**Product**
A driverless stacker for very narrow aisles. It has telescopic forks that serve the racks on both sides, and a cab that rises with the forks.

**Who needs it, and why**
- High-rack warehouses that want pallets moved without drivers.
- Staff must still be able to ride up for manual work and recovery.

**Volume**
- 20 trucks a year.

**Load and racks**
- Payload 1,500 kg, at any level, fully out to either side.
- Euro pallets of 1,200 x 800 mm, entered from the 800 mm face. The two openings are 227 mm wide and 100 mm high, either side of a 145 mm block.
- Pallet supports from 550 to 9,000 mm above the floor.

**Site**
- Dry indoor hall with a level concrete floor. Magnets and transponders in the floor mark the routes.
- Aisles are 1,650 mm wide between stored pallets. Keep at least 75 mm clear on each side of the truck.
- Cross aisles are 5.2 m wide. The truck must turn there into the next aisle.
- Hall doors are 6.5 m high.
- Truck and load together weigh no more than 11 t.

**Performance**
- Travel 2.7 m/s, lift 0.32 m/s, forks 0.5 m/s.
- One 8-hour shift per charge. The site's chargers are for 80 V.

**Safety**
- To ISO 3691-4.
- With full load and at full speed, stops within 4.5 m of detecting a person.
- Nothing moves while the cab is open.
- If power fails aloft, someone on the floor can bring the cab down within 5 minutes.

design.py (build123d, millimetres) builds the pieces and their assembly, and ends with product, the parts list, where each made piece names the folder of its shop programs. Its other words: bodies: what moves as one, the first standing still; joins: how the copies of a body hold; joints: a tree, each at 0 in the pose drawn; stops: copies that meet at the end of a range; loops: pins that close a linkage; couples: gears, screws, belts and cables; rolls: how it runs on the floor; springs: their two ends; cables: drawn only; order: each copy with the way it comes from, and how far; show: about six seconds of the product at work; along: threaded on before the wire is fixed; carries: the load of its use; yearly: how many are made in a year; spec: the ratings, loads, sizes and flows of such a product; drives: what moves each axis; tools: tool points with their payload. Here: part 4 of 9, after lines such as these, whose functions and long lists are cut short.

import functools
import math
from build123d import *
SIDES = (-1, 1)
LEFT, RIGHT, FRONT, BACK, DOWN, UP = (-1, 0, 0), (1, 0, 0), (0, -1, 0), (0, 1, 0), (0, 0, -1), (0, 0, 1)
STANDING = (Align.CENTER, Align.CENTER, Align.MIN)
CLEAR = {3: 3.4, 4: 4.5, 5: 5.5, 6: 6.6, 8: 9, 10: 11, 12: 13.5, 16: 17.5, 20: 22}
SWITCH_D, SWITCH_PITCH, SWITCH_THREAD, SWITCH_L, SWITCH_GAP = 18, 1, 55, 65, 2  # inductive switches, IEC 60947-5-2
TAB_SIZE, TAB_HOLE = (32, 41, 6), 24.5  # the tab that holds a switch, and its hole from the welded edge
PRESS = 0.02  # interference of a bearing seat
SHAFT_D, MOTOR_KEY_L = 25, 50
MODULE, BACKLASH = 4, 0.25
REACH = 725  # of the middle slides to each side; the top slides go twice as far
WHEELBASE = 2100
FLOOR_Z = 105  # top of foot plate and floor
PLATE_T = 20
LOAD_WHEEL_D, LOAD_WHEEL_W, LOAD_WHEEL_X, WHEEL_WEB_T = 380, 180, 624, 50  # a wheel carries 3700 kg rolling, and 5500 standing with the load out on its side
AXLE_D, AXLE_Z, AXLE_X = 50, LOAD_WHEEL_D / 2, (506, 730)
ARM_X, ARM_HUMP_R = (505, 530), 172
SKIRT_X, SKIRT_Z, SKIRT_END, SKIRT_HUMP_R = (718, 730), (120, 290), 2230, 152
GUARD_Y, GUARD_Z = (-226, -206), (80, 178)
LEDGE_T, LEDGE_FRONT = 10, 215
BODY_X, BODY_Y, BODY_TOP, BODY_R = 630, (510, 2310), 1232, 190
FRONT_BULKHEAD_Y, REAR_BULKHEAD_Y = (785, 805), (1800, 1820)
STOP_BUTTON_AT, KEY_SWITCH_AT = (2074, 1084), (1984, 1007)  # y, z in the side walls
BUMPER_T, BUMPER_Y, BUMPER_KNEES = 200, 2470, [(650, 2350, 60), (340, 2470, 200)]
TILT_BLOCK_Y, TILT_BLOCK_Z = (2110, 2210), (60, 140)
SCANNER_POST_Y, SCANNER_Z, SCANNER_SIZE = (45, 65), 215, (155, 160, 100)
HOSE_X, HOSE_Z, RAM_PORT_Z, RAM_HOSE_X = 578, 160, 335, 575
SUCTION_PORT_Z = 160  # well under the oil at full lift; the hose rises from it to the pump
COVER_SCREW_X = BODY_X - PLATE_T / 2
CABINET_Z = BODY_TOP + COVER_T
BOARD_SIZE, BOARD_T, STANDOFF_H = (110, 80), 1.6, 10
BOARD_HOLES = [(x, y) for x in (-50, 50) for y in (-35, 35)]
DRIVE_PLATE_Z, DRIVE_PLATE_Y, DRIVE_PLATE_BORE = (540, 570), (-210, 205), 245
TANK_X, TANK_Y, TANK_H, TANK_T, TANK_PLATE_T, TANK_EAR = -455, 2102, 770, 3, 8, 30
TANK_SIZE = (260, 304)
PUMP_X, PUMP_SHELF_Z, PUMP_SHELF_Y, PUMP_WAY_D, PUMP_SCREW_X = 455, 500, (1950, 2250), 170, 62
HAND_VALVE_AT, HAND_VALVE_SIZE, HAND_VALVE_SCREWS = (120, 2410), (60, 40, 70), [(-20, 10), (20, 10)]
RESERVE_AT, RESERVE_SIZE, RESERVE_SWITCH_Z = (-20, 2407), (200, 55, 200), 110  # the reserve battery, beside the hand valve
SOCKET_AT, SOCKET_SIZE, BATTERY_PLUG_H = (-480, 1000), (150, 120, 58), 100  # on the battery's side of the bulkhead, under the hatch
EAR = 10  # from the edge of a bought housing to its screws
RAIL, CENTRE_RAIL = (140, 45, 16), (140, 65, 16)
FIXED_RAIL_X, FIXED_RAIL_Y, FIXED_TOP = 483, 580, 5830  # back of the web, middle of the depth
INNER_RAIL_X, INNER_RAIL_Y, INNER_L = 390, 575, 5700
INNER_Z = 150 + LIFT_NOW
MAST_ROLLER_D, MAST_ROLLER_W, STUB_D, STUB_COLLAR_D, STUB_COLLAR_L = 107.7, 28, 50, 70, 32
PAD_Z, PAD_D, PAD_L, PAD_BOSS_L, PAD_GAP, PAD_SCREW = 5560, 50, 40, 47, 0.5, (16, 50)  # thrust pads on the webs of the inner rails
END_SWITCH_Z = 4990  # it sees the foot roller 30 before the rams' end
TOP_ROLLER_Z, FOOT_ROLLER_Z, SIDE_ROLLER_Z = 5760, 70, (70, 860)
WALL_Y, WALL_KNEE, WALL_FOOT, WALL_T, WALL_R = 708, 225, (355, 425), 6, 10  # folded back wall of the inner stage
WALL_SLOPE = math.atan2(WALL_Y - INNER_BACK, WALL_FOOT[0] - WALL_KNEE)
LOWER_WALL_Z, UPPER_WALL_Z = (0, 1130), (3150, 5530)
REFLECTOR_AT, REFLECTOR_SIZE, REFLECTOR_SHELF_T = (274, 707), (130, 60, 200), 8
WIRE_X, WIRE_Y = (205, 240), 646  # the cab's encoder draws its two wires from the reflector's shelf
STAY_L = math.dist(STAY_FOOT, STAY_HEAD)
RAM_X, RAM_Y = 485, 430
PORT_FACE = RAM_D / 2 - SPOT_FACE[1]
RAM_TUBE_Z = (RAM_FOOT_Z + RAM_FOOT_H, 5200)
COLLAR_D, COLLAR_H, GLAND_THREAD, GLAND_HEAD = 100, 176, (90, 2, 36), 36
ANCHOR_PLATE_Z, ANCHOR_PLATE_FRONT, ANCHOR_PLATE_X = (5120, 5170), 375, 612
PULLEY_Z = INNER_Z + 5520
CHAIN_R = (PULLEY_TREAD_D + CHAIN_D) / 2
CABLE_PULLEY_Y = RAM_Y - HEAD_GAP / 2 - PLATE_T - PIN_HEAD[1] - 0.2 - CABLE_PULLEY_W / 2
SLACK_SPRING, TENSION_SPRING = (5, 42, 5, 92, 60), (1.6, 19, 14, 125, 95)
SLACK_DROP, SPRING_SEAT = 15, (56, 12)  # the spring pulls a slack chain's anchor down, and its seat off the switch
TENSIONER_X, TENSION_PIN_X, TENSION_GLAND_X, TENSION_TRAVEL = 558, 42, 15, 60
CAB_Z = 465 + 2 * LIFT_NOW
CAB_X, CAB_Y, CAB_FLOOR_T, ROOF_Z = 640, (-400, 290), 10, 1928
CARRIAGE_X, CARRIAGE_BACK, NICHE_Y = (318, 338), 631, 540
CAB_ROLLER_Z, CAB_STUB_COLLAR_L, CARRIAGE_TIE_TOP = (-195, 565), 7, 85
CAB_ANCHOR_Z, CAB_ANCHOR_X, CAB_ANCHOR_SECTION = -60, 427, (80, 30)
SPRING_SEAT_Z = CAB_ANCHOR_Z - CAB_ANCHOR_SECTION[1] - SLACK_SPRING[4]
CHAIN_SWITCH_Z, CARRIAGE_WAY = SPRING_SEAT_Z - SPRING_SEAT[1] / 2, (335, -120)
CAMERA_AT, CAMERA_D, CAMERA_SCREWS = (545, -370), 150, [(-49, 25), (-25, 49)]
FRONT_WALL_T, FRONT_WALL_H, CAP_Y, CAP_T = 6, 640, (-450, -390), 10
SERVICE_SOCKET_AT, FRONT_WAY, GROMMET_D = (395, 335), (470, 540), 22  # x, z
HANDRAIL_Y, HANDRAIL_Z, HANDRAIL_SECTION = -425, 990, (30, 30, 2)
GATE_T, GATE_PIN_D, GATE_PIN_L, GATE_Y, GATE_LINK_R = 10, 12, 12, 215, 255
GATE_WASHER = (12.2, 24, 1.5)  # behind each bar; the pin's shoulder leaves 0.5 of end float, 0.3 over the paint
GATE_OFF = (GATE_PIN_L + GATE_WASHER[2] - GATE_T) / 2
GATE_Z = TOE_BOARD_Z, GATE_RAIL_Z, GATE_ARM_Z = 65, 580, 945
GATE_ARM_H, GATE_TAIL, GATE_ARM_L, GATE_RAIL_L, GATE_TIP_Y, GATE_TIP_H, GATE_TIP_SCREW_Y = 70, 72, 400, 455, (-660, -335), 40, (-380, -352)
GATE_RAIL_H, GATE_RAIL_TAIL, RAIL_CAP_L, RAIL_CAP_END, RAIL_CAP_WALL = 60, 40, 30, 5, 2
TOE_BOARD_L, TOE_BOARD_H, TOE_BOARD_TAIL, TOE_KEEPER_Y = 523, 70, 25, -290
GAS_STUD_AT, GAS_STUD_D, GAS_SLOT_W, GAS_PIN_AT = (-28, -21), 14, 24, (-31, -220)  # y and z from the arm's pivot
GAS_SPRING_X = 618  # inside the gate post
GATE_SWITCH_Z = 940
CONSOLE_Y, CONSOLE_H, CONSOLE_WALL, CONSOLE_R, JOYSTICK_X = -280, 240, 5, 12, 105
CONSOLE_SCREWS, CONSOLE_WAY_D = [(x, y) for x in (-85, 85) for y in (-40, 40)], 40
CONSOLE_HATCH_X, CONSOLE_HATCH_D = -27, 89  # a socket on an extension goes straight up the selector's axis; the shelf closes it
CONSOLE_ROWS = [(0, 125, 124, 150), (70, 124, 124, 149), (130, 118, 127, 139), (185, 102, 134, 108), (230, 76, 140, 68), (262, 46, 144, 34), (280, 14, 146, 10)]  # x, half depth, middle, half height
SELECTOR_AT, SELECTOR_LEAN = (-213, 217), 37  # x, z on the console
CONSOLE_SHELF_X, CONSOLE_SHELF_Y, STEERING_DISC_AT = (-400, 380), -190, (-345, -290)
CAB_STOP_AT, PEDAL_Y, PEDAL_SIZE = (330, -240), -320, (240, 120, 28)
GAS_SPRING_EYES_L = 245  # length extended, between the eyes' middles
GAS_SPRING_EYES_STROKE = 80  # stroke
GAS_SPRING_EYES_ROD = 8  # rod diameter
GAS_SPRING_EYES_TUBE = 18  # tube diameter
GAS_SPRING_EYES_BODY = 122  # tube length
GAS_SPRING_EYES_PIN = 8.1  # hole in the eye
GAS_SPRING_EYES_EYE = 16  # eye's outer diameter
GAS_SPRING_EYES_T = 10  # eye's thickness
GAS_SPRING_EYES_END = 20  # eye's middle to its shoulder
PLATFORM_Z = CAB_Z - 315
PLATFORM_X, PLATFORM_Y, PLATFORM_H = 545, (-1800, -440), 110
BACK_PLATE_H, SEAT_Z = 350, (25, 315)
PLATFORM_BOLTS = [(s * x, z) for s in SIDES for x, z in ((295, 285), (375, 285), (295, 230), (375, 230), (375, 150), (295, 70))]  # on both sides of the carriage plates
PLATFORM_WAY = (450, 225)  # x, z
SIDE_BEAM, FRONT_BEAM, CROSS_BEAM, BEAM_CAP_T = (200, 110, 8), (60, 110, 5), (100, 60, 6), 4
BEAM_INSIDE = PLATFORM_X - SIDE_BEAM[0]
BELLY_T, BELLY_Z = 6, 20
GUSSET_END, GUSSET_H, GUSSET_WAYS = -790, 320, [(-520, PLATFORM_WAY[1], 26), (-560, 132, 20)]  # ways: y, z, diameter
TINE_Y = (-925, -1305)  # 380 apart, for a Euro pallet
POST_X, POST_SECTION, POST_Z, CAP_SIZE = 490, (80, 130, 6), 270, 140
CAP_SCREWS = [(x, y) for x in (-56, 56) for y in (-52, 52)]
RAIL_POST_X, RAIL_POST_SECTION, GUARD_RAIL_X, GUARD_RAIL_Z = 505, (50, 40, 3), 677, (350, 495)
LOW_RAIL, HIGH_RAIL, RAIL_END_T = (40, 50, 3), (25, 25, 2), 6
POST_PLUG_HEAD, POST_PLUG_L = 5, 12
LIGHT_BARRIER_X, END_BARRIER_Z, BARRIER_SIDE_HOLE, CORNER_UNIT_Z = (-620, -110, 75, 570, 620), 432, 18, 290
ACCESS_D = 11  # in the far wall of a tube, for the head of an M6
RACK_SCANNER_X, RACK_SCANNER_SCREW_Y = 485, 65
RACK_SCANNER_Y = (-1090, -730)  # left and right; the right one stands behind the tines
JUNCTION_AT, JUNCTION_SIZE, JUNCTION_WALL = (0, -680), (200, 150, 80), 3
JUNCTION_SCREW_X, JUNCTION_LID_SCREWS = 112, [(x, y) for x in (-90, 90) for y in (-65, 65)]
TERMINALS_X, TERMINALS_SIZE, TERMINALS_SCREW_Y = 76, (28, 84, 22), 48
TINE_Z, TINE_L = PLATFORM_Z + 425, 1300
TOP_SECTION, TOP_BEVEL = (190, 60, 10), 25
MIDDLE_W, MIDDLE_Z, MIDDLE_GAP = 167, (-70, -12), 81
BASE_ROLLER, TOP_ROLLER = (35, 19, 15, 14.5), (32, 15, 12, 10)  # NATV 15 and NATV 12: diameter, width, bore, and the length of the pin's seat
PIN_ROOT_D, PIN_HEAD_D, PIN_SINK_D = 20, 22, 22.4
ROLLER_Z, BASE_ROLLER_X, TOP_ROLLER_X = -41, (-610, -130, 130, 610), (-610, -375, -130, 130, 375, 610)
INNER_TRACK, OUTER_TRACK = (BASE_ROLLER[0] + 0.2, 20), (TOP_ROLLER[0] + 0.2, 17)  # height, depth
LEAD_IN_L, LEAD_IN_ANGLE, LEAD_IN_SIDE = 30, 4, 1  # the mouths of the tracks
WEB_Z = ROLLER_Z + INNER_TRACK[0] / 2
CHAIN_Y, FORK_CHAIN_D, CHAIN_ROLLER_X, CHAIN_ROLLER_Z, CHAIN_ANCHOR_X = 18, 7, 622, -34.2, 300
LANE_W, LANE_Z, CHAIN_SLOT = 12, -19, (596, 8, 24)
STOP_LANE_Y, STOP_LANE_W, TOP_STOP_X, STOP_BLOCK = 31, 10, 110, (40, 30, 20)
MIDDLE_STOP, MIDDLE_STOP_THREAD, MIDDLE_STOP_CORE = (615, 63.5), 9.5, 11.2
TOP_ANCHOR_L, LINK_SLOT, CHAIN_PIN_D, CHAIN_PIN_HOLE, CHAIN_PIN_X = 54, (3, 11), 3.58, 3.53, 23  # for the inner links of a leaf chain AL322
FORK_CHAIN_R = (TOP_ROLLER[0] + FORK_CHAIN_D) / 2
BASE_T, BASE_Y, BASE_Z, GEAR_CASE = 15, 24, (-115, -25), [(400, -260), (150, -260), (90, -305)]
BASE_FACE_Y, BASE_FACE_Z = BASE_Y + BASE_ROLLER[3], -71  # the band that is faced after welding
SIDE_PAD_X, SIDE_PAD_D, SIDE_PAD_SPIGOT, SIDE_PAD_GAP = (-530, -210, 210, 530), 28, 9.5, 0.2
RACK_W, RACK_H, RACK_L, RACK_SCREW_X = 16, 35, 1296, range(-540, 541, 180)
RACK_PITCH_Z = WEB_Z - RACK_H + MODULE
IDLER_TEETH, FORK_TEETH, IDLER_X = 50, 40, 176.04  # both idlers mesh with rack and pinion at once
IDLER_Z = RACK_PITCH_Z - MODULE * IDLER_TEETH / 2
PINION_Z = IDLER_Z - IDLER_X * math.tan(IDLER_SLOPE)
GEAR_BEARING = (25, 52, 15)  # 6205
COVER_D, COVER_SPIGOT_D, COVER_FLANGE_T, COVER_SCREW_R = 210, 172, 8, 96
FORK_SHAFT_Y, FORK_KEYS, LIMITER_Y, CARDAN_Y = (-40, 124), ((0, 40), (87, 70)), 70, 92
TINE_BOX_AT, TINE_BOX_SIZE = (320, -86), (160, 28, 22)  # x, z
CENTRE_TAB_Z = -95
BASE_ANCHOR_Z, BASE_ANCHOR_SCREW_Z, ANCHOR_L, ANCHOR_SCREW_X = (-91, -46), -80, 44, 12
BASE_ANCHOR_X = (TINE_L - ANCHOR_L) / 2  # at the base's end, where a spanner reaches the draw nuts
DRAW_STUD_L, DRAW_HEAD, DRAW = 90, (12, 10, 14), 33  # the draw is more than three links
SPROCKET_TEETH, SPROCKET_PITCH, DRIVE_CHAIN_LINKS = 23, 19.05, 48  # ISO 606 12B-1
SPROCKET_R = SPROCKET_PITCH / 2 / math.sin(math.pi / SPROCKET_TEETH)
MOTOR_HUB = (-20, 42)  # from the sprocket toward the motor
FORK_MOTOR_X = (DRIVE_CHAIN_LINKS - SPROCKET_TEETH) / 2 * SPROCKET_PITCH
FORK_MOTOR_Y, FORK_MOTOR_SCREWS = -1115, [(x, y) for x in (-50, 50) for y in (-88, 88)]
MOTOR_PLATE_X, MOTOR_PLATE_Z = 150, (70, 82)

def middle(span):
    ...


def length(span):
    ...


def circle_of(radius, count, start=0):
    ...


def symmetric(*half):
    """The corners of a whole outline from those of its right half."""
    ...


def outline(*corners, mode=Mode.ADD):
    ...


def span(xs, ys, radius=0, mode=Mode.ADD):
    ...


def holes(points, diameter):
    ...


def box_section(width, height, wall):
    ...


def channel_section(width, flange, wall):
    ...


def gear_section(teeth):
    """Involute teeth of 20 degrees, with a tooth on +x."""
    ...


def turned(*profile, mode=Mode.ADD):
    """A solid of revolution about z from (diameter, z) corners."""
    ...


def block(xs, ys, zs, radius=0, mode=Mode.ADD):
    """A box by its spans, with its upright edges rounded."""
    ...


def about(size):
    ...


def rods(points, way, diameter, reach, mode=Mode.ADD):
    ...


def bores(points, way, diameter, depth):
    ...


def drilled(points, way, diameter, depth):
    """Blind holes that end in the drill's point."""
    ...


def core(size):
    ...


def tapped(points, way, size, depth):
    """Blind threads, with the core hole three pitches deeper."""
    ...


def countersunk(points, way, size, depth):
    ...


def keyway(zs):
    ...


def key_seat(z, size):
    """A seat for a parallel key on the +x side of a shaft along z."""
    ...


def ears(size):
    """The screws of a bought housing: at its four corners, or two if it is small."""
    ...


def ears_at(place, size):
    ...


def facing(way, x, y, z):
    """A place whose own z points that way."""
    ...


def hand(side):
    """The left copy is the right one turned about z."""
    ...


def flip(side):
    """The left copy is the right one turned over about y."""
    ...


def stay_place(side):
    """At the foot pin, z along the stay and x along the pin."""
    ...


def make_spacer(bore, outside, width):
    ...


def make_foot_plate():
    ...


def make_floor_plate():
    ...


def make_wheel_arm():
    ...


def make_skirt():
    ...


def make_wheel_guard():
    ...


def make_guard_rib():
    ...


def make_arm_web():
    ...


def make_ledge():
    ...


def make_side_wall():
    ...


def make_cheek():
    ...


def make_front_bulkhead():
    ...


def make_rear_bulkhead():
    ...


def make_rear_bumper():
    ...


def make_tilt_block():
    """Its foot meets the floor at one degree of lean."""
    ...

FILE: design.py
def make_gate_rail():
    with BuildPart() as rail:
        with BuildSketch(Plane.YZ):
            span((-GATE_RAIL_L, GATE_RAIL_TAIL), about(GATE_RAIL_H), 12)
            holes([(0, 0)], GATE_PIN_D + 0.25)
            holes([(-GATE_LINK_R, 0)], 10)
        extrude(amount=GATE_T / 2, both=True)
    return rail.part


def make_gate_rail_cap():
    with BuildPart() as cap:
        block(about(GATE_T + 2 * RAIL_CAP_WALL), about(GATE_RAIL_H + 2 * RAIL_CAP_WALL), (-RAIL_CAP_END, RAIL_CAP_L), RAIL_CAP_WALL)
        fillet(cap.edges().group_by(Axis.Z)[0], 1.5)
        block(about(GATE_T), about(GATE_RAIL_H), (0, RAIL_CAP_L), mode=Mode.SUBTRACT)
    return cap.part


def make_gate_link():
    with BuildPart() as link:
        with BuildSketch(Plane.XY.offset(TOE_BOARD_Z - 18)):
            Rectangle(GATE_T, 20)
        extrude(amount=GATE_ARM_Z - TOE_BOARD_Z + 36)
        bores([(-GATE_T / 2, 0, z) for z in GATE_Z], RIGHT, GATE_PIN_D + 0.25, GATE_T)
    return link.part


def make_toe_board():
    """The gate's third bar: it folds up with the other two."""
    with BuildPart() as board:
        with BuildSketch(Plane.YZ):
            span((-TOE_BOARD_L, TOE_BOARD_TAIL), about(TOE_BOARD_H), 8)
            holes([(0, 0)], GATE_PIN_D + 0.25)
            holes([(-GATE_LINK_R, 0)], 10)
        extrude(amount=GATE_T / 2, both=True)
    return board.part


def make_gas_stud():
    """From the gas spring's eye out through the gate arm."""
    with BuildPart() as stud:
        Cylinder(GAS_STUD_D / 2, CAB_X + GATE_WASHER[2] + GATE_T - GAS_SPRING_X - GAS_SPRING_EYES_T / 2, align=STANDING)
        tapped([(0, 0, 0)], UP, 6, 13)
    return stud.part


def gas_spring_eyes_helper(x, way):
    with BuildPart() as eye:  # a flat eye at x, its neck pointing along way
        Cylinder(GAS_SPRING_EYES_EYE / 2, GAS_SPRING_EYES_T)
        with Locations((way * (GAS_SPRING_EYES_END - 3) / 2, 0, 0)):
            Box(GAS_SPRING_EYES_END - 3, 0.8 * GAS_SPRING_EYES_EYE, GAS_SPRING_EYES_T)
        with Locations(Location((way * (GAS_SPRING_EYES_END - 1.5), 0, 0), (0, 90, 0))):
            Cylinder(0.45 * GAS_SPRING_EYES_EYE, 3)  # the round shoulder
        Cylinder(GAS_SPRING_EYES_PIN / 2, GAS_SPRING_EYES_T, mode=Mode.SUBTRACT)
    return eye.part.moved(Location((x, 0, 0)))


def make_gas_spring_eyes_tube():
    with BuildPart() as tube:
        with Locations(Location((GAS_SPRING_EYES_END, 0, 0), (0, 90, 0))):
            Cylinder(GAS_SPRING_EYES_TUBE / 2, GAS_SPRING_EYES_BODY, align=(Align.CENTER, Align.CENTER, Align.MIN))
        fillet(tube.faces().sort_by(Axis.X)[0].edges(), 0.2 * GAS_SPRING_EYES_TUBE)
        fillet(tube.faces().sort_by(Axis.X)[-1].edges(), 0.1 * GAS_SPRING_EYES_TUBE)
        with Locations(Location((GAS_SPRING_EYES_END + GAS_SPRING_EYES_BODY - 0.6 * GAS_SPRING_EYES_TUBE, 0, 0), (0, 90, 0))):
            Torus(GAS_SPRING_EYES_TUBE / 2 + 0.6, 1.2, mode=Mode.SUBTRACT)  # the groove rolled in to hold the rod's guide
        with Locations(Location((GAS_SPRING_EYES_END + GAS_SPRING_EYES_BODY, 0, 0), (0, 90, 0))):
            Cylinder(GAS_SPRING_EYES_ROD / 2 + 0.1, GAS_SPRING_EYES_BODY - 6, align=(Align.CENTER, Align.CENTER, Align.MAX), mode=Mode.SUBTRACT)
        add(gas_spring_eyes_helper(0, 1))
    return tube.part


def make_gas_spring_eyes_rod():
    with BuildPart() as rod:
        with Locations(Location((GAS_SPRING_EYES_L - GAS_SPRING_EYES_END, 0, 0), (0, 90, 0))):
            Cylinder(GAS_SPRING_EYES_ROD / 2, GAS_SPRING_EYES_L - 2 * GAS_SPRING_EYES_END - 8 - GAS_SPRING_EYES_STROKE, align=(Align.CENTER, Align.CENTER, Align.MAX))  # its inner end stops short of the tube's end when pushed in
        add(gas_spring_eyes_helper(GAS_SPRING_EYES_L, -1))
    return rod.part


def make_pedal():
    """Its tread is drawn fast to its base."""
    width, depth, high = PEDAL_SIZE
    with BuildPart() as pedal:
        block(about(width), about(depth), (0, 6), 4)
        with BuildSketch(Plane.YZ):
            outline((-depth / 2, 6), (depth / 2, 6), (depth / 2, high / 2, 4), (-depth / 2, high, 4))
        extrude(amount=width / 2 - 2 * EAR, both=True)
        bores([(x, y, 0) for x, y in ears(PEDAL_SIZE)], UP, CLEAR[6], 6)
    return pedal.part


def make_console_shelf():
    with BuildPart() as shelf:
        with BuildSketch():
            outline((CONSOLE_SHELF_X[0], CAP_Y[1]), (CONSOLE_SHELF_X[1], CAP_Y[1]), (CONSOLE_SHELF_X[1], CONSOLE_SHELF_Y, 40), (CONSOLE_SHELF_X[0], CONSOLE_SHELF_Y, 40))
            holes([(x, CONSOLE_Y + y) for x, y in CONSOLE_SCREWS], CLEAR[4])
            holes([(s * JOYSTICK_X, CONSOLE_Y) for s in SIDES], GROMMET_D)
            holes([STEERING_DISC_AT, CAB_STOP_AT], 20)
        extrude(amount=CAP_T)
    return shelf.part


def selector_seat():
    return Pos(SELECTOR_AT[0], 0, SELECTOR_AT[1]) * Rot(0, -SELECTOR_LEAN, 0)


def console_body(wall):
    """The outside of the console, or the face that lies a wall's thickness inside it."""
    rows = [(-x, *rest) for x, *rest in reversed(CONSOLE_ROWS[1:])] + CONSOLE_ROWS
    with BuildPart(mode=Mode.PRIVATE) as body:
        for before, (x, depth, centre, high), after in zip([rows[0], *rows], rows, [*rows[1:], rows[-1]]):
            slope = math.atan2(before[1] + before[3] - after[1] - after[3], 2 * (after[0] - before[0]))
            with BuildSketch(Plane.YZ.offset(x - wall * math.sin(slope))):
                with Locations((0, centre)):
                    Ellipse(depth - wall * math.cos(slope), high - wall * math.cos(slope))
        loft()
        block(about(600), about(300), (wall, CONSOLE_H - wall), mode=Mode.INTERSECT)
        fillet([edge for face in body.faces().filter_by(Plane.XY) for edge in face.edges()], CONSOLE_R - wall)
        split(bisect_by=Plane(selector_seat()).offset(-wall), keep=Keep.BOTTOM)
    return body.part


def make_console():
    with BuildPart() as console:
        add(console_body(0))
        add(console_body(CONSOLE_WALL), mode=Mode.SUBTRACT)
        bores([(x, y, 0) for x, y in CONSOLE_SCREWS], UP, 3.2, CONSOLE_WALL)
        bores([(s * JOYSTICK_X, 0, 0) for s in SIDES], UP, CONSOLE_WAY_D, CONSOLE_WALL)
        bores([(CONSOLE_HATCH_X, 0, 0)], UP, CONSOLE_HATCH_D, CONSOLE_WALL)
        bores([(s * JOYSTICK_X, 0, CONSOLE_H) for s in SIDES], DOWN, CLEAR[16], CONSOLE_WALL)
        with Locations(selector_seat()):
            Hole(CLEAR[16] / 2, CONSOLE_WALL)
    return console.part


def make_joystick():
    """It is drawn as one piece, like the steering disc and the key switches."""
    with BuildPart() as stick:
        turned((0, -22), (16, -22), (16, 0), (56, 0), (52, 8), (22, 20), (22, 26), (46, 30), (46, 56, 14), (0, 56))
    return stick.part


def make_steering_disc():
    with BuildPart() as disc:
        turned((0, -12), (20, -12), (20, 0), (64, 0), (56, 60), (150, 66, 6), (150, 84, 6), (0, 84))
    return disc.part


def make_selector():
    with BuildPart() as knob:
        turned((0, -18), (16, -18), (16, 0), (28, 0), (26, 4), (20, 6), (20, 14), (46, 18, 6), (46, 46, 12), (0, 46))
    return knob.part


# Platform

def make_back_plate():
    with BuildPart() as plate:
        with BuildSketch(Plane.XZ):
            span(about(2 * PLATFORM_X + 10), (0, BACK_PLATE_H), 6)
            holes(PLATFORM_BOLTS, CLEAR[16])
            holes([PLATFORM_WAY], 24)
        extrude(amount=PLATE_T / 2, both=True)
    return plate.part


def make_side_beam():
    """It has the holes for both rack sensors, so that left and right are alike."""
    x, centre = RACK_SCANNER_X - BEAM_INSIDE - SIDE_BEAM[0] / 2, middle(PLATFORM_Y) + FRONT_BEAM[0] / 2
    with BuildPart() as beam:
        with BuildSketch(Plane.XZ):
            box_section(*SIDE_BEAM)
        extrude(amount=(length(PLATFORM_Y) - FRONT_BEAM[0]) / 2, both=True)
        bores([(x, side * (y - centre) + s * RACK_SCANNER_SCREW_Y, PLATFORM_H / 2) for side, y in zip(SIDES, RACK_SCANNER_Y) for s in SIDES], DOWN, 6, SIDE_BEAM[2])
    return beam.part


def make_front_beam():
    with BuildPart() as beam:
        with BuildSketch(Plane.YZ):
            box_section(*FRONT_BEAM)
        extrude(amount=PLATFORM_X - BEAM_CAP_T, both=True)
    return beam.part


def make_beam_cap():
    with BuildPart() as cap:
        with BuildSketch(Plane.YZ):
            RectangleRounded(FRONT_BEAM[0] - 4, FRONT_BEAM[1] - 4, 8)
            holes([(0, -40)], 5)  # vent
        extrude(amount=BEAM_CAP_T / 2, both=True)
    return cap.part


def make_cross_beam():
    with BuildPart() as beam:
        with BuildSketch(Plane.YZ):
            box_section(*CROSS_BEAM)
        extrude(amount=BEAM_INSIDE, both=True)
    return beam.part


def make_belly_plate():
    with BuildPart() as plate:
        with BuildSketch():
            span(about(2 * BEAM_INSIDE), (TINE_Y[0] + CROSS_BEAM[0], PLATFORM_Y[1]))
            holes([(JUNCTION_AT[0] + s * JUNCTION_SCREW_X, JUNCTION_AT[1]) for s in SIDES], 6)
        extrude(amount=BELLY_T)
    return plate.part


def make_platform_gusset():
    """In line with a carriage plate, it takes the side beam's moment to the bolts."""
    back, low = PLATFORM_Y[1], BELLY_Z + BELLY_T
    with BuildPart() as gusset:
        with BuildSketch(Plane.YZ):
            outline((back, low), (back, GUSSET_H), (back - 30, GUSSET_H, 20), (GUSSET_END, PLATFORM_H, 20), (GUSSET_END, low))
            for y, z, d in GUSSET_WAYS:
                holes([(y, z)], d)
        extrude(amount=PLATE_T / 2, both=True)
    return gusset.part


def make_motor_plate():
    with BuildPart() as plate:
        with BuildSketch():
            span((MOTOR_PLATE_X, BEAM_INSIDE), (TINE_Y[1] + CROSS_BEAM[0] / 2, TINE_Y[0] - CROSS_BEAM[0] / 2))
            holes([(FORK_MOTOR_X + x, FORK_MOTOR_Y + y) for x, y in FORK_MOTOR_SCREWS], 10)
        extrude(amount=length(MOTOR_PLATE_Z))
    return plate.part


def make_fork_pedestal():
    with BuildPart() as post:
        with BuildSketch():
            box_section(*POST_SECTION)
        extrude(amount=POST_Z - PLATFORM_H)
    return post.part


def make_pedestal_cap():
    with BuildPart() as cap:
        with BuildSketch():
            RectangleRounded(CAP_SIZE + 10, CAP_SIZE + 10, 8)
            holes(CAP_SCREWS, CLEAR[12])
        extrude(amount=PLATE_T)
    return cap.part


def make_rail_post():
    with BuildPart() as post:
        with BuildSketch():
            box_section(*RAIL_POST_SECTION)
        extrude(amount=GUARD_RAIL_Z[0])
        for side, d in zip(SIDES, (CLEAR[6], ACCESS_D)):
            bores([(side * RAIL_POST_SECTION[0] / 2, 0, CORNER_UNIT_Z + s * 25) for s in SIDES], (-side, 0, 0), d, RAIL_POST_SECTION[2])
    return post.part


def make_post_plug():
    """Its ribs are drawn as a plain skirt."""
    width, depth, wall = RAIL_POST_SECTION
    with BuildPart() as plug:
        block(about(width), about(depth), (-POST_PLUG_HEAD, 0), 2 * wall)
        with BuildSketch():
            box_section(width - 2 * wall + 4 * PRESS, depth - 2 * wall + 4 * PRESS, wall / 2)
        extrude(amount=POST_PLUG_L)
    return plug.part


def make_low_rail():
    with BuildPart() as rail:
        with BuildSketch(Plane.YZ):
            box_section(*LOW_RAIL)
        extrude(amount=GUARD_RAIL_X - RAIL_END_T, both=True)
    return rail.part


def make_high_rail():
    with BuildPart() as rail:
        with BuildSketch(Plane.YZ):
            box_section(*HIGH_RAIL)
        extrude(amount=GUARD_RAIL_X - RAIL_END_T, both=True)
        for side, d in zip(SIDES, (CLEAR[6], ACCESS_D)):
            bores([(x, 0, side * HIGH_RAIL[1] / 2) for x in LIGHT_BARRIER_X], (0, 0, -side), d, HIGH_RAIL[2])
    return rail.part


def make_rail_end():
    with BuildPart() as end:
        with BuildSketch(Plane.YZ):
            span(about(LOW_RAIL[0] + 10), (GUARD_RAIL_Z[0] - 5, GUARD_RAIL_Z[1] + 5), 6)
            holes([(0, GUARD_RAIL_Z[0] + LOW_RAIL[1] / 2)], 8)  # vent
            holes([(0, END_BARRIER_Z - BARRIER_SIDE_HOLE)], CLEAR[6])
        extrude(amount=RAIL_END_T / 2, both=True)
    return end.part


def make_light_barrier():
    with BuildPart() as sensor:
        block(about(36), about(28), (-52, 0), 4)
        rods([(0, 14, -30)], BACK, 18, 4)
        bores([(0, 0, 0)], DOWN, 6, 14)
        bores([(18, 0, -BARRIER_SIDE_HOLE)], LEFT, 6, 10)
    return sensor.part


def make_corner_unit():
    with BuildPart() as unit:
        block((-100, 0), (-30, 20), about(96), 6)
        rods([(-26, 0, -48)], DOWN, 18, 60)  # its plug
        bores([(0, 0, s * 25) for s in SIDES], LEFT, 6, 14)
    return unit.part


def make_rack_scanner():
    with BuildPart() as scanner:
        block(about(60), about(2 * RACK_SCANNER_SCREW_Y + 2 * EAR), (0, 6), 6)
        block(about(102), about(105), (6, 112), 18)
        bores([(0, s * RACK_SCANNER_SCREW_Y, 0) for s in SIDES], UP, CLEAR[6], 6)
    return scanner.part


def make_rack_scanner_window():
    with BuildPart() as window:
        turned((0, 0), (84, 0), (98, 42), (98, 48), (0, 48))
    return window.part


def terminal_screws():
    return [(TERMINALS_X, s * TERMINALS_SCREW_Y) for s in SIDES]


def make_terminal_strip():
    width, size, high = TERMINALS_SIZE
    with BuildPart() as strip:
        block(about(12), about(2 * TERMINALS_SCREW_Y + 10), (0, BOARD_T), 3)
        block(about(width), about(size), (0, high), 1)
        bores([(0, s * TERMINALS_SCREW_Y, 0) for s in SIDES], UP, CLEAR[3], BOARD_T)
    return strip.part


def make_junction_box():
    width, depth, high = JUNCTION_SIZE
    with BuildPart() as box:
        block(about(2 * JUNCTION_SCREW_X + 2 * EAR), about(30), (0, 6), 6)
        block(about(width), about(depth), (0, high), 8)
        block(about(width - 2 * JUNCTION_WALL), about(depth - 2 * JUNCTION_WALL), (JUNCTION_WALL, high), 5, Mode.SUBTRACT)
        rods([(x, y, 1) for x, y in JUNCTION_LID_SCREWS], UP, 16, high - 1)
        rods([(x, y, 1) for x, y in BOARD_HOLES + terminal_screws()], UP, 7, STANDOFF_H - 1)
        for s in SIDES:
            rods([(x, s * (depth / 2 - 1), 45) for x in (-50, 0, 50)], (0, s, 0), 28, 16)
            bores([(x, s * (depth / 2 - JUNCTION_WALL), 45) for x in (-50, 0, 50)], (0, s, 0), 16, 20)
        bores([(x, y, high) for x, y in JUNCTION_LID_SCREWS], DOWN, 6, 14)
        bores([(x, y, STANDOFF_H) for x, y in BOARD_HOLES + terminal_screws()], DOWN, 3, 7)
        bores([(s * JUNCTION_SCREW_X, 0, 0) for s in SIDES], UP, CLEAR[6], 6)
    return box.part


def make_junction_lid():
    with BuildPart() as lid:
        block(about(JUNCTION_SIZE[0]), about(JUNCTION_SIZE[1]), (0, 6), 8)
        bores([(x, y, 0) for x, y in JUNCTION_LID_SCREWS], UP, CLEAR[6], 6)
    return lid.part


# Telescopic tines

def cover_screws():
    return [(x, PINION_Z + z) for x, z in circle_of(COVER_SCREW_R, 4, 45)]


def pin_seats(points, way, wall):
    """Reamed, and countersunk for the heads of the roller pins."""
    bores(points, way, PIN_ROOT_D, wall)
    with Locations(*[facing(way, *p) for p in points]):
        Cone(PIN_SINK_D / 2, PIN_ROOT_D / 2, (PIN_SINK_D - PIN_ROOT_D) / 2, align=STANDING, mode=Mode.SUBTRACT)


def make_fork_base_plate():
    with BuildPart() as plate:
        with BuildSketch(Plane.XZ):
            outline(*symmetric((TINE_L / 2, BASE_Z[1], 6), (TINE_L / 2, BASE_Z[0], 20), (GEAR_CASE[0][0], BASE_Z[0], 10), *[(*corner, 20) for corner in GEAR_CASE]))
            holes([(0, PINION_Z)], COVER_SPIGOT_D)
            holes([(s * IDLER_X, IDLER_Z) for s in SIDES], SHAFT_D)
            holes([(x, ROLLER_Z) for x in SIDE_PAD_X], PIN_ROOT_D)
            holes(cover_screws(), 8)
            holes([(BASE_ANCHOR_X + s * ANCHOR_SCREW_X, BASE_ANCHOR_SCREW_Z) for s in SIDES], CLEAR[6])
            holes(ears_at((-TINE_BOX_AT[0], TINE_BOX_AT[1]), TINE_BOX_SIZE), 6)
        extrude(amount=BASE_T / 2, both=True)
        block(about(TINE_L), (BASE_ROLLER[3] - BASE_T / 2, BASE_T / 2), (BASE_FACE_Z, BASE_Z[1]), mode=Mode.SUBTRACT)
        pin_seats([(x, -BASE_T / 2, ROLLER_Z) for x in BASE_ROLLER_X], BACK, BASE_T)
    return plate.part


def make_fork_foot():
    with BuildPart() as foot:
        with BuildSketch():
            RectangleRounded(CAP_SIZE + 10, CAP_SIZE + 10, 8)
            holes(CAP_SCREWS, 12)
        extrude(amount=-PLATE_T)
    return foot.part


def make_stop_block():
    with BuildPart() as bar:
        with BuildSketch(Plane.YZ):
            span((0, STOP_BLOCK[1]), (-STOP_BLOCK[2], 0))
        extrude(amount=-STOP_BLOCK[0])
    return bar.part


def make_base_anchor():
    with BuildPart() as anchor:
        with BuildSketch(Plane.XZ):
            span(about(ANCHOR_L), BASE_ANCHOR_Z, 3)
            holes([(s * ANCHOR_SCREW_X, BASE_ANCHOR_SCREW_Z) for s in SIDES], 6)
        extrude(amount=BASE_Y - CHAIN_Y, both=True)
        bores([(-ANCHOR_L / 2, 0, CHAIN_ROLLER_Z - FORK_CHAIN_R)], RIGHT, CLEAR[6], ANCHOR_L)
    return anchor.part


def make_chain_bolt():
    """A nut draws it through the base anchor; its head lies along the base plate, and can't turn."""
    with BuildPart() as bolt:
        rods([(0, 0, 0)], DOWN, 6, DRAW_STUD_L)
        block(about(DRAW_HEAD[0]), about(DRAW_HEAD[1]), (0, DRAW_HEAD[2]), 1)
    return bolt.part


def make_middle_slide():
    half, side = TINE_L / 2, MIDDLE_W / 2
    inner, outer = [(ROLLER_Z - high / 2, ROLLER_Z + high / 2) for high, _ in (INNER_TRACK, OUTER_TRACK)]
    tracks = [(about(MIDDLE_GAP + 2 * INNER_TRACK[1]), inner), *[((s * (side - OUTER_TRACK[1]), s * (side + 1)), outer) for s in SIDES]]
    with BuildPart() as slide:
        with BuildSketch(Plane.YZ):
            span(about(MIDDLE_W), MIDDLE_Z)
            span(about(MIDDLE_GAP), (MIDDLE_Z[0], WEB_Z), mode=Mode.SUBTRACT)
            for ys, zs in tracks:
                span(ys, zs, mode=Mode.SUBTRACT)
            for s in SIDES:
                span((s * CHAIN_Y - LANE_W / 2, s * CHAIN_Y + LANE_W / 2), (LANE_Z, MIDDLE_Z[1]), mode=Mode.SUBTRACT)
        extrude(amount=half, both=True)
        for s in SIDES:
            for ys, zs in tracks:
                for x, wider, higher in ((half - LEAD_IN_L, 0, 0), (half, LEAD_IN_SIDE, LEAD_IN_L * math.tan(math.radians(LEAD_IN_ANGLE)))):
                    with BuildSketch(Plane.YZ.offset(s * x)):
                        span((min(ys) - wider, max(ys) + wider), (zs[0] - higher, zs[1] + higher))
                loft(ruled=True, mode=Mode.SUBTRACT)
            with BuildSketch(Plane.XY.offset(LANE_Z)):
                with Locations((s * (half + stop_lane_end()) / 2, s * STOP_LANE_Y)):
                    SlotCenterToCenter(half - stop_lane_end(), STOP_LANE_W)
            extrude(amount=MIDDLE_Z[1] - LANE_Z, mode=Mode.SUBTRACT)
            with BuildSketch(Plane.XY.offset(WEB_Z)):
                with Locations((-s * half, s * middle(CHAIN_SLOT[1:]))):
                    SlotOverall(2 * (half - CHAIN_SLOT[0]), length(CHAIN_SLOT[1:]))
            extrude(amount=MIDDLE_Z[1] - WEB_Z, mode=Mode.SUBTRACT)
        countersunk([(x, 0, MIDDLE_Z[1]) for x in RACK_SCREW_X], DOWN, 6, MIDDLE_Z[1] - WEB_Z)
        stops = [(s * MIDDLE_STOP[0], s * MIDDLE_STOP[1], MIDDLE_Z[0]) for s in SIDES]
        drilled(stops, UP, core(6), MIDDLE_STOP_CORE)
        bores(stops, UP, 6, MIDDLE_STOP_THREAD)
    return slide.part


def stop_lane_end():
    """The centre of the lane's closed end, which the top slide's stop screw meets."""
    return TOP_STOP_X - REACH + (STOP_LANE_W - 8) / 2


def make_rack():
    pitch, lean = math.pi * MODULE, math.tan(math.radians(20))
    gap = pitch / 4 + BACKLASH / 2
    with BuildPart() as rack:
        with BuildSketch(Plane.XZ):
            span(about(RACK_L), (MODULE - RACK_H, MODULE))
            with GridLocations(pitch, 0, 2 * round(RACK_L / 2 / pitch), 1):
                outline(*symmetric((gap + MODULE * lean, MODULE), (gap - 1.25 * MODULE * lean, -1.25 * MODULE)), mode=Mode.SUBTRACT)
        extrude(amount=RACK_W / 2, both=True)
        tapped([(x, 0, MODULE - RACK_H) for x in RACK_SCREW_X], UP, 6, 12)
        bores([(s * CHAIN_ROLLER_X, -RACK_W / 2, RACK_PITCH_Z - CHAIN_ROLLER_Z) for s in SIDES], BACK, TOP_ROLLER[2], RACK_W)
    return rack.part


def make_top_slide():
    """Drawn on its back."""
    width, high, wall = TOP_SECTION
    cut = high * math.tan(math.radians(TOP_BEVEL))
    with BuildPart() as slide:
        with BuildSketch(Plane.YZ):
            channel_section(*TOP_SECTION)
        extrude(amount=TINE_L / 2, both=True)
        with BuildSketch(Plane.XZ):
            outline(*symmetric((TINE_L / 2, 0), (TINE_L / 2 - cut, high)))
        extrude(amount=width, both=True, mode=Mode.INTERSECT)
        for s in SIDES:
            pin_seats([(x, s * width / 2, -ROLLER_Z) for x in TOP_ROLLER_X], (0, -s, 0), wall)
            bores([(x, s * width / 2, -ROLLER_Z) for x in SIDE_PAD_X], (0, -s, 0), PIN_ROOT_D, wall)
            bores([(s * TOP_STOP_X, -s * STOP_LANE_Y, 0)], UP, 8, wall)
            countersunk([(s * CHAIN_ANCHOR_X + a * ANCHOR_SCREW_X, -s * CHAIN_Y, 0) for a in SIDES], UP, 5, wall)
    return slide.part


def make_top_anchor():
    """The chain's last inner links are pinned in its slot."""
    with BuildPart() as anchor:
        with BuildSketch():
            Rectangle(TOP_ANCHOR_L, LANE_W - 2)
            holes([(s * ANCHOR_SCREW_X, 0) for s in SIDES], 5)
            with Locations((-TOP_ANCHOR_L / 2, 0)):
                SlotOverall(2 * LINK_SLOT[1], LINK_SLOT[0], mode=Mode.SUBTRACT)
        extrude(amount=-8)
        bores([(-CHAIN_PIN_X, -LANE_W / 2, CHAIN_ROLLER_Z + FORK_CHAIN_R + TOP_SECTION[2])], BACK, CHAIN_PIN_HOLE, LANE_W)
    return anchor.part


def make_idler():
    bore, seat, wide = GEAR_BEARING
    with BuildPart() as gear:
        with BuildSketch():
            gear_section(IDLER_TEETH)
        extrude(amount=RACK_W / 2, both=True)
        rods([(0, 0, -RACK_W / 2)], DOWN, 70, 3)
        turned((0, -11), (seat - 8, -11), (seat - 8, -wide / 2), (seat - PRESS, -wide / 2), (seat - PRESS, wide / 2), (seat + 1, RACK_W / 2), (0, RACK_W / 2), mode=Mode.SUBTRACT)
    return gear.part


def make_idler_spacer():
    return make_spacer(SHAFT_D + 0.2, 32, BASE_Y - GEAR_BEARING[2] / 2 - 0.4)


def make_idler_pin():
    size = 2 * (BASE_Y + BASE_T) - 0.4
    with BuildPart() as pin:
        turned((0, -4), (33, -4), (35, -3), (35, 0), (SHAFT_D - 0.02, 0), (SHAFT_D - 0.02, size - 1), (SHAFT_D - 2.02, size), (0, size))
        tapped([(0, 0, size)], DOWN, 10, 20)
    return pin.part


def make_fork_pinion():
    end = BASE_Y - 0.5
    with BuildPart() as gear:
        with BuildSketch():
            gear_section(FORK_TEETH)
        extrude(amount=RACK_W / 2 + 1, both=True)
        side = [(50, end - 2), (36, end - 2), (36, end), (0, end)]
        turned(*side, *[(d, -z) for d, z in reversed(side)])
        bores([(0, 0, -end)], UP, SHAFT_D, 2 * end)
        keyway((-end, end))
        bores([(-25, 0, 15)], RIGHT, 6, 20)
    return gear.part


def make_fork_shaft():
    with BuildPart() as shaft:
        rods([(0, 0, FORK_SHAFT_Y[0])], UP, SHAFT_D - 0.02, length(FORK_SHAFT_Y))
        chamfer(shaft.edges().filter_by(GeomType.CIRCLE), 0.8)
        for y, size in FORK_KEYS:
            key_seat(y, size)
    return shaft.part


def make_bearing_cover():
    bore, seat, wide = GEAR_BEARING
    spigot, top = COVER_SPIGOT_D - 0.06, BASE_T + COVER_FLANGE_T
    with BuildPart() as cover:
        turned((seat + 1, 0), (spigot - 2, 0), (spigot, 1), (spigot, BASE_T), (COVER_D, BASE_T), (COVER_D, top - 1), (COVER_D - 2, top), (seat - 8, top), (seat - 8, wide), (seat - PRESS, wide), (seat - PRESS, 0.5))
        bores([(x, y, BASE_T) for x, y in circle_of(COVER_SCREW_R, 4, 45)], UP, CLEAR[8], COVER_FLANGE_T)
    return cover.part


def make_sprocket(hub, reach):
    """On a keyed hub of that diameter, with a set screw."""
    with BuildPart() as sprocket:
        with BuildSketch():
            Circle(SPROCKET_R + 4)
            holes(circle_of(SPROCKET_R, SPROCKET_TEETH), 12.4)
        extrude(amount=5.5, both=True)
        rods([(0, 0, -9)], UP, 2 * SPROCKET_R - 16.2, 18)
        rods([(0, 0, reach[0])], UP, hub, length(reach))
        bores([(0, 0, reach[0])], UP, SHAFT_D, length(reach))
        keyway(reach)
        bores([(-hub / 2, 0, reach[1] - 6)], RIGHT, 6, hub / 2)
    return sprocket.part


def make_drive_chain():
    """Its plates are drawn as bands."""
    with BuildPart() as chain:
        for z in (-9, 6):
            with BuildSketch(Plane.XY.offset(z)):
                SlotCenterToCenter(FORK_MOTOR_X, 2 * SPROCKET_R + 16)
                SlotCenterToCenter(FORK_MOTOR_X, 2 * SPROCKET_R - 16, mode=Mode.SUBTRACT)
            extrude(amount=3)
        rods([(k * SPROCKET_PITCH, s * SPROCKET_R, -11) for k in range(-4, 5) for s in SIDES], UP, 12, 22)
    return chain.part

def make_cardan_shaft():
    half = abs(length(TINE_Y)) / 2 - CARDAN_Y
    socket = FORK_SHAFT_Y[1] - CARDAN_Y + 2
    with BuildPart() as shaft:
        side = [(0, half - socket), (SHAFT_D, half - socket), (SHAFT_D, half), (50, half), (50, half - 40), (32, half - 44), (32, half - 50), (50, half - 54), (50, half - 72), (36, half - 76)]
        turned(*side, *[(d, -z) for d, z in reversed(side)])
        for s in SIDES:
            keyway((s * (half - socket), s * half))
            bores([(-25, 0, s * (half - 15))], RIGHT, 6, 20)
    return shaft.part


def make_fork_motor():
    """Bevel gear case on feet, motor, brake and encoder; about its output axis."""
    foot = PLATFORM_Z + MOTOR_PLATE_Z[1] - TINE_Z - PINION_Z
    with BuildPart() as motor:
        block(about(136), about(200), (foot, foot + 13), 8)
        block(about(136), about(140), (foot + 13, 62), 14)
        rods([(68, 0, -20)], RIGHT, 124, 160)
        rods([(228, 0, -20)], RIGHT, 108, 45)
        rods([(273, 0, -20)], RIGHT, 60, 28)
        bores([(0, 70, 0)], FRONT, 32, 20)
        bores([(0, 50, 0)], FRONT, 60, 80)
        with BuildSketch(Plane.XY.offset(foot)):
            with Locations(*FORK_MOTOR_SCREWS):
                SlotOverall(19, CLEAR[10])  # to tension the chain
        extrude(amount=13, mode=Mode.SUBTRACT)
    return motor.part


def make_fork_motor_shaft():
    end, shoulder = (TINE_Y[0] - LIMITER_Y - FORK_MOTOR_Y - y for y in MOTOR_HUB)
    with BuildPart() as shaft:
        turned((0, -29.9), (59.9, -29.9), (59.9, 49.9), (31.9, 49.9), (31.9, shoulder), (SHAFT_D - 0.02, shoulder), (SHAFT_D - 0.02, end), (0, end))
        key_seat((shoulder + end) / 2, MOTOR_KEY_L)
    return shaft.part


# Places

INNER, CAB, PLATFORM, DRIVE = Pos(0, 0, INNER_Z), Pos(0, 0, CAB_Z), Pos(0, 0, PLATFORM_Z), Pos(0, WHEELBASE, 0)
TANK = Pos(TANK_X, TANK_Y, FLOOR_Z + TANK_PLATE_T)
SUCTION, DRAIN = facing(FRONT, TANK_X, TANK_Y - TANK_SIZE[1] / 2, SUCTION_PORT_Z), facing(DOWN, TANK_X, TANK_Y, FLOOR_Z)
PUMP = Pos(PUMP_X, WHEELBASE, PUMP_SHELF_Z)
HAND_VALVE = Pos(*HAND_VALVE_AT, FLOOR_Z - PLATE_T + BUMPER_T)
RESERVE = Pos(*RESERVE_AT, FLOOR_Z - PLATE_T + BUMPER_T)
MOTOR = DRIVE * Pos(0, 0, DRIVE_PLATE_Z[1])
CABINET = Pos(0, 0, CABINET_Z)
SCANNERS = [Pos(0, SCANNER_POST_Y[0], SCANNER_Z), Pos(0, BUMPER_Y, SCANNER_Z) * Rot(0, 0, 180)]
WHEELS = [Pos(s * LOAD_WHEEL_X, 0, AXLE_Z) for s in SIDES]
AXLE_CAPS, WHEEL_BRAKES = [[facing((s, 0, 0), s * x, 0, AXLE_Z) for s in SIDES] for x in ARM_X]
TILT_BLOCKS = [Pos(s * (BODY_X + SKIRT_X[0]) / 2, middle(TILT_BLOCK_Y), 0) for s in SIDES]
RAMS = [Pos(s * RAM_X, RAM_Y, 0) for s in SIDES]
PORTS = [facing((s, 0, 0), s * (RAM_X + PORT_FACE), RAM_Y, RAM_PORT_Z) for s in SIDES]
HEADS = [ram * Pos(0, 0, PULLEY_Z) for ram in RAMS]
GLANDS = [ram * Pos(0, 0, RAM_TUBE_Z[1] + COLLAR_H) for ram in RAMS]
STAY_ENDS = [stay_place(s) * end for s in SIDES for end in (Pos(), Pos(0, 0, STAY_L) * Rot(180, 0, 0))]
REFLECTOR = INNER * Pos(*REFLECTOR_AT, UPPER_WALL_Z[1]) * Rot(0, 0, -math.degrees(WALL_SLOPE))
FIXED_STUBS = [facing((-s, 0, 0), s * (FIXED_RAIL_X - RAIL[2]), INNER_RAIL_Y, TOP_ROLLER_Z) for s in SIDES]
FOOT_STUBS = [INNER * facing((s, 0, 0), s * (INNER_RAIL_X + RAIL[2]), FIXED_RAIL_Y, FOOT_ROLLER_Z) for s in SIDES]
CAB_STUBS = [CAB * facing((s, 0, 0), s * CARRIAGE_X[1], INNER_RAIL_Y, z) for s in SIDES for z in CAB_ROLLER_Z]
CENTRE_STUBS = [*[INNER * facing(BACK, 0, WALL_Y, z) for z in SIDE_ROLLER_Z], *[CAB * facing(BACK, 0, CARRIAGE_BACK, z) for z in CAB_ROLLER_Z]]
PADS = [facing((s, 0, 0), s * (INNER_RAIL_X + RAIL[2] + PAD_GAP), FIXED_RAIL_Y, PAD_Z) for s in SIDES]
TENSIONER = Pos(TENSIONER_X, CABLE_PULLEY_Y, ANCHOR_PLATE_Z[0] - TENSION_SPRING[4])
FIXED_ANCHORS = [Pos(s * (RAM_X + CHAIN_R), RAM_Y, ANCHOR_PLATE_Z[1]) for s in SIDES]
CAB_ANCHORS = [CAB * Pos(s * (RAM_X - CHAIN_R), RAM_Y, CAB_ANCHOR_Z) for s in SIDES]
SPRING_SEATS = [CAB * Pos(s * (RAM_X - CHAIN_R), RAM_Y, SPRING_SEAT_Z) for s in SIDES]
CAB_ENCODER = CAB * Pos(middle(WIRE_X), CARRIAGE_BACK - PLATE_T / 2, CAB_ROLLER_Z[0] + CARRIAGE_TIE_TOP)
GATE_X = [CAB_X + GATE_OFF + GATE_T / 2, CAB_X + 2 * GATE_OFF + 1.5 * GATE_T]  # middle of the arms, and of the links
GATE_PIVOTS = [CAB * facing((s, 0, 0), s * x, y, z) for s in SIDES for x, y in ((CAB_X, GATE_Y), (GATE_X[0] + GATE_T / 2, GATE_Y - GATE_LINK_R)) for z in GATE_Z]
GAS_EYES = [[Vector(s * GAS_SPRING_X, GATE_Y + y, CAB_Z + GATE_ARM_Z + z) for y, z in (GAS_STUD_AT, GAS_PIN_AT)] for s in SIDES]
GATE_TAB_X, GATE_TAB_Y = CAB_X - HANDRAIL_SECTION[0] / 2, HANDRAIL_Y + HANDRAIL_SECTION[1] / 2 + TAB_HOLE
CONSOLE = CAB * Pos(0, CONSOLE_Y, FRONT_WALL_H + CAP_T)
CAMERAS = [CAB * Pos(s * CAMERA_AT[0], CAMERA_AT[1], ROOF_Z) * Rot(0, 0, 45 * (s - 1)) for s in SIDES]
JUNCTION = PLATFORM * Pos(*JUNCTION_AT, BELLY_Z + BELLY_T)
RACK_SCANNERS = [PLATFORM * Pos(s * RACK_SCANNER_X, y, PLATFORM_H) for s, y in zip(SIDES, RACK_SCANNER_Y)]
TINES = [Pos(0, y, TINE_Z) for y in TINE_Y]
MIDDLES = [tine * Pos(-REACH, 0, 0) for tine in TINES]
TOPS = [tine * Pos(-2 * REACH, 0, 0) for tine in TINES]
IDLER_R, PINION_R = MODULE * IDLER_TEETH / 2, MODULE * FORK_TEETH / 2
IDLERS = [tine * Pos(s * IDLER_X, 0, IDLER_Z) * Rot(0, math.degrees((-REACH - s * IDLER_X) / IDLER_R), 0) * Rot(-90, 0, 0) for tine in TINES for s in SIDES]
PINION_TURN = Rot(0, 180 / FORK_TEETH + math.degrees(REACH / PINION_R), 0)
SHAFTS = [tine * Pos(0, 0, PINION_Z) * PINION_TURN * Rot(turn, 0, 0) for tine, turn in zip(TINES, (90, -90))]
FORK_MOTOR = Pos(FORK_MOTOR_X, FORK_MOTOR_Y, TINE_Z + PINION_Z)
MOTOR_SPROCKET = Pos(FORK_MOTOR_X, TINE_Y[0] - LIMITER_Y, TINE_Z + PINION_Z) * Rot(90, 0, 0)
SET_SCREW_SEAT = SHAFT_D / 2 - 0.01
BASE_ROLLERS, BASE_PADS = [[tine * hand(s) * facing(BACK, x, BASE_FACE_Y, ROLLER_Z) for tine in TINES for s in (1, -1) for x in xs] for xs in (BASE_ROLLER_X, SIDE_PAD_X)]
TOP_ROLLERS, TOP_PADS = [[top * hand(s) * facing(FRONT, x, TOP_SECTION[0] / 2 - TOP_SECTION[2], ROLLER_Z) for top in TOPS for s in (1, -1) for x in xs] for xs in (TOP_ROLLER_X, SIDE_PAD_X)]
CHAIN_ROLLERS = [slide * hand(s) * facing(BACK, -CHAIN_ROLLER_X, RACK_W / 2, CHAIN_ROLLER_Z) for slide in MIDDLES for s in (1, -1)]
DRAW_NUTS = [tine * hand(s) * facing(RIGHT, TINE_L / 2, CHAIN_Y, CHAIN_ROLLER_Z - FORK_CHAIN_R) for tine in TINES for s in (1, -1)]
BATTERY_SOCKET = facing(FRONT, SOCKET_AT[0], REAR_BULKHEAD_Y[0], SOCKET_AT[1])
STOP_BUTTONS = [*[facing((s, 0, 0), s * BODY_X, *STOP_BUTTON_AT) for s in SIDES], CAB * Pos(*CAB_STOP_AT, FRONT_WALL_H + CAP_T)]
END_SWITCH = facing(LEFT, INNER_RAIL_X + RAIL[2] + STUB_COLLAR_L + MAST_ROLLER_W + SWITCH_GAP, FIXED_RAIL_Y, END_SWITCH_Z)
CHAIN_SWITCHES = [CAB * facing((s, 0, 0), s * (RAM_X - CHAIN_R - SPRING_SEAT[0] / 2 - SWITCH_GAP), RAM_Y, CHAIN_SWITCH_Z) for s in SIDES]
GATE_SWITCHES = [CAB * facing((s, 0, 0), s * (GATE_X[0] + GATE_T / 2 - SWITCH_GAP), GATE_TAB_Y, GATE_SWITCH_Z) for s in SIDES]
# A centre switch sees the head of a stop screw, which stands over it only with the tine centred
CENTRE_SWITCHES = [tine * Pos(-MIDDLE_STOP[0], -MIDDLE_STOP[1], MIDDLE_Z[0] - 6 - SWITCH_GAP) for tine in TINES]
CENTRE_TABS = [tine * Pos(-MIDDLE_STOP[0], -MIDDLE_STOP[1], CENTRE_TAB_Z) for tine in TINES]
SWITCH_NUTS = [facing(RIGHT, FIXED_RAIL_X, FIXED_RAIL_Y, END_SWITCH_Z), *[CAB * facing((s, 0, 0), s * CARRIAGE_X[1], RAM_Y, CHAIN_SWITCH_Z) for s in SIDES],
               *[CAB * facing((-s, 0, 0), s * (GATE_TAB_X - TAB_SIZE[2] / 2), GATE_TAB_Y, GATE_SWITCH_Z) for s in SIDES], *[tab * facing(DOWN, 0, 0, -TAB_SIZE[2] / 2) for tab in CENTRE_TABS]]


def copies(piece, *places):
    return [place * piece for place in places]


def on_wall(way, y, points):
    return [facing(way, x, y, z) for x, z in points]


def on_top(z, points, way=UP):
    return [facing(way, x, y, z) for x, y in points]


def both_ways(places):
    """Each place, and the same turned about z."""
    return [place * hand(s) for place in places for s in (1, -1)]


if __name__ == "__main__":
    ALONG_X, ALONG_Y = Rot(0, 90, 0), Rot(-90, 0, 0)
    CORNERS = [(a, b) for a in SIDES for b in SIDES]
    assembly = Compound(children=[
        Pos(0, 0, FLOOR_Z) * make_foot_plate(),  # Foot plate-1
        Pos(0, 0, FLOOR_Z) * make_floor_plate(),  # Floor plate-1
        *copies(make_wheel_arm(), *[Pos(s * middle(ARM_X), 0, AXLE_Z) for s in SIDES]),  # Wheel arm
        *copies(make_skirt(), *[Pos(s * middle(SKIRT_X), 0, AXLE_Z) for s in SIDES]),  # Skirt
        *copies(make_wheel_guard(), *[Pos(s * LOAD_WHEEL_X, middle(GUARD_Y), middle(GUARD_Z)) for s in SIDES]),  # Wheel guard
        *copies(make_guard_rib(), *[Pos(s * LOAD_WHEEL_X, GUARD_Y[1], GUARD_Z[0]) for s in SIDES]),  # Guard rib
        *copies(make_arm_web(), *[Pos(0, LEDGE_FRONT + PLATE_T / 2, 0) * hand(s) for s in SIDES]),  # Arm web
        *copies(make_ledge(), *[Pos(0, 0, SKIRT_Z[1] - LEDGE_T / 2) * flip(s) for s in SIDES]),  # Ledge
        *copies(make_side_wall(), *[Pos(s * COVER_SCREW_X, 0, 0) for s in SIDES]),  # Side wall
        *copies(make_cheek(), *[Pos(0, BODY_Y[0] + PLATE_T / 2, 0) * hand(s) for s in SIDES]),  # Cheek
        Pos(0, middle(FRONT_BULKHEAD_Y), 0) * make_front_bulkhead(),  # Front bulkhead-1
        Pos(0, middle(REAR_BULKHEAD_Y), 0) * make_rear_bulkhead(),  # Rear bulkhead-1
        Pos(0, 0, FLOOR_Z - PLATE_T) * make_rear_bumper(),  # Rear bumper-1
        *copies(make_tilt_block(), *[at * Pos(0, 0, middle(TILT_BLOCK_Z)) for at in TILT_BLOCKS]),  # Tilt block
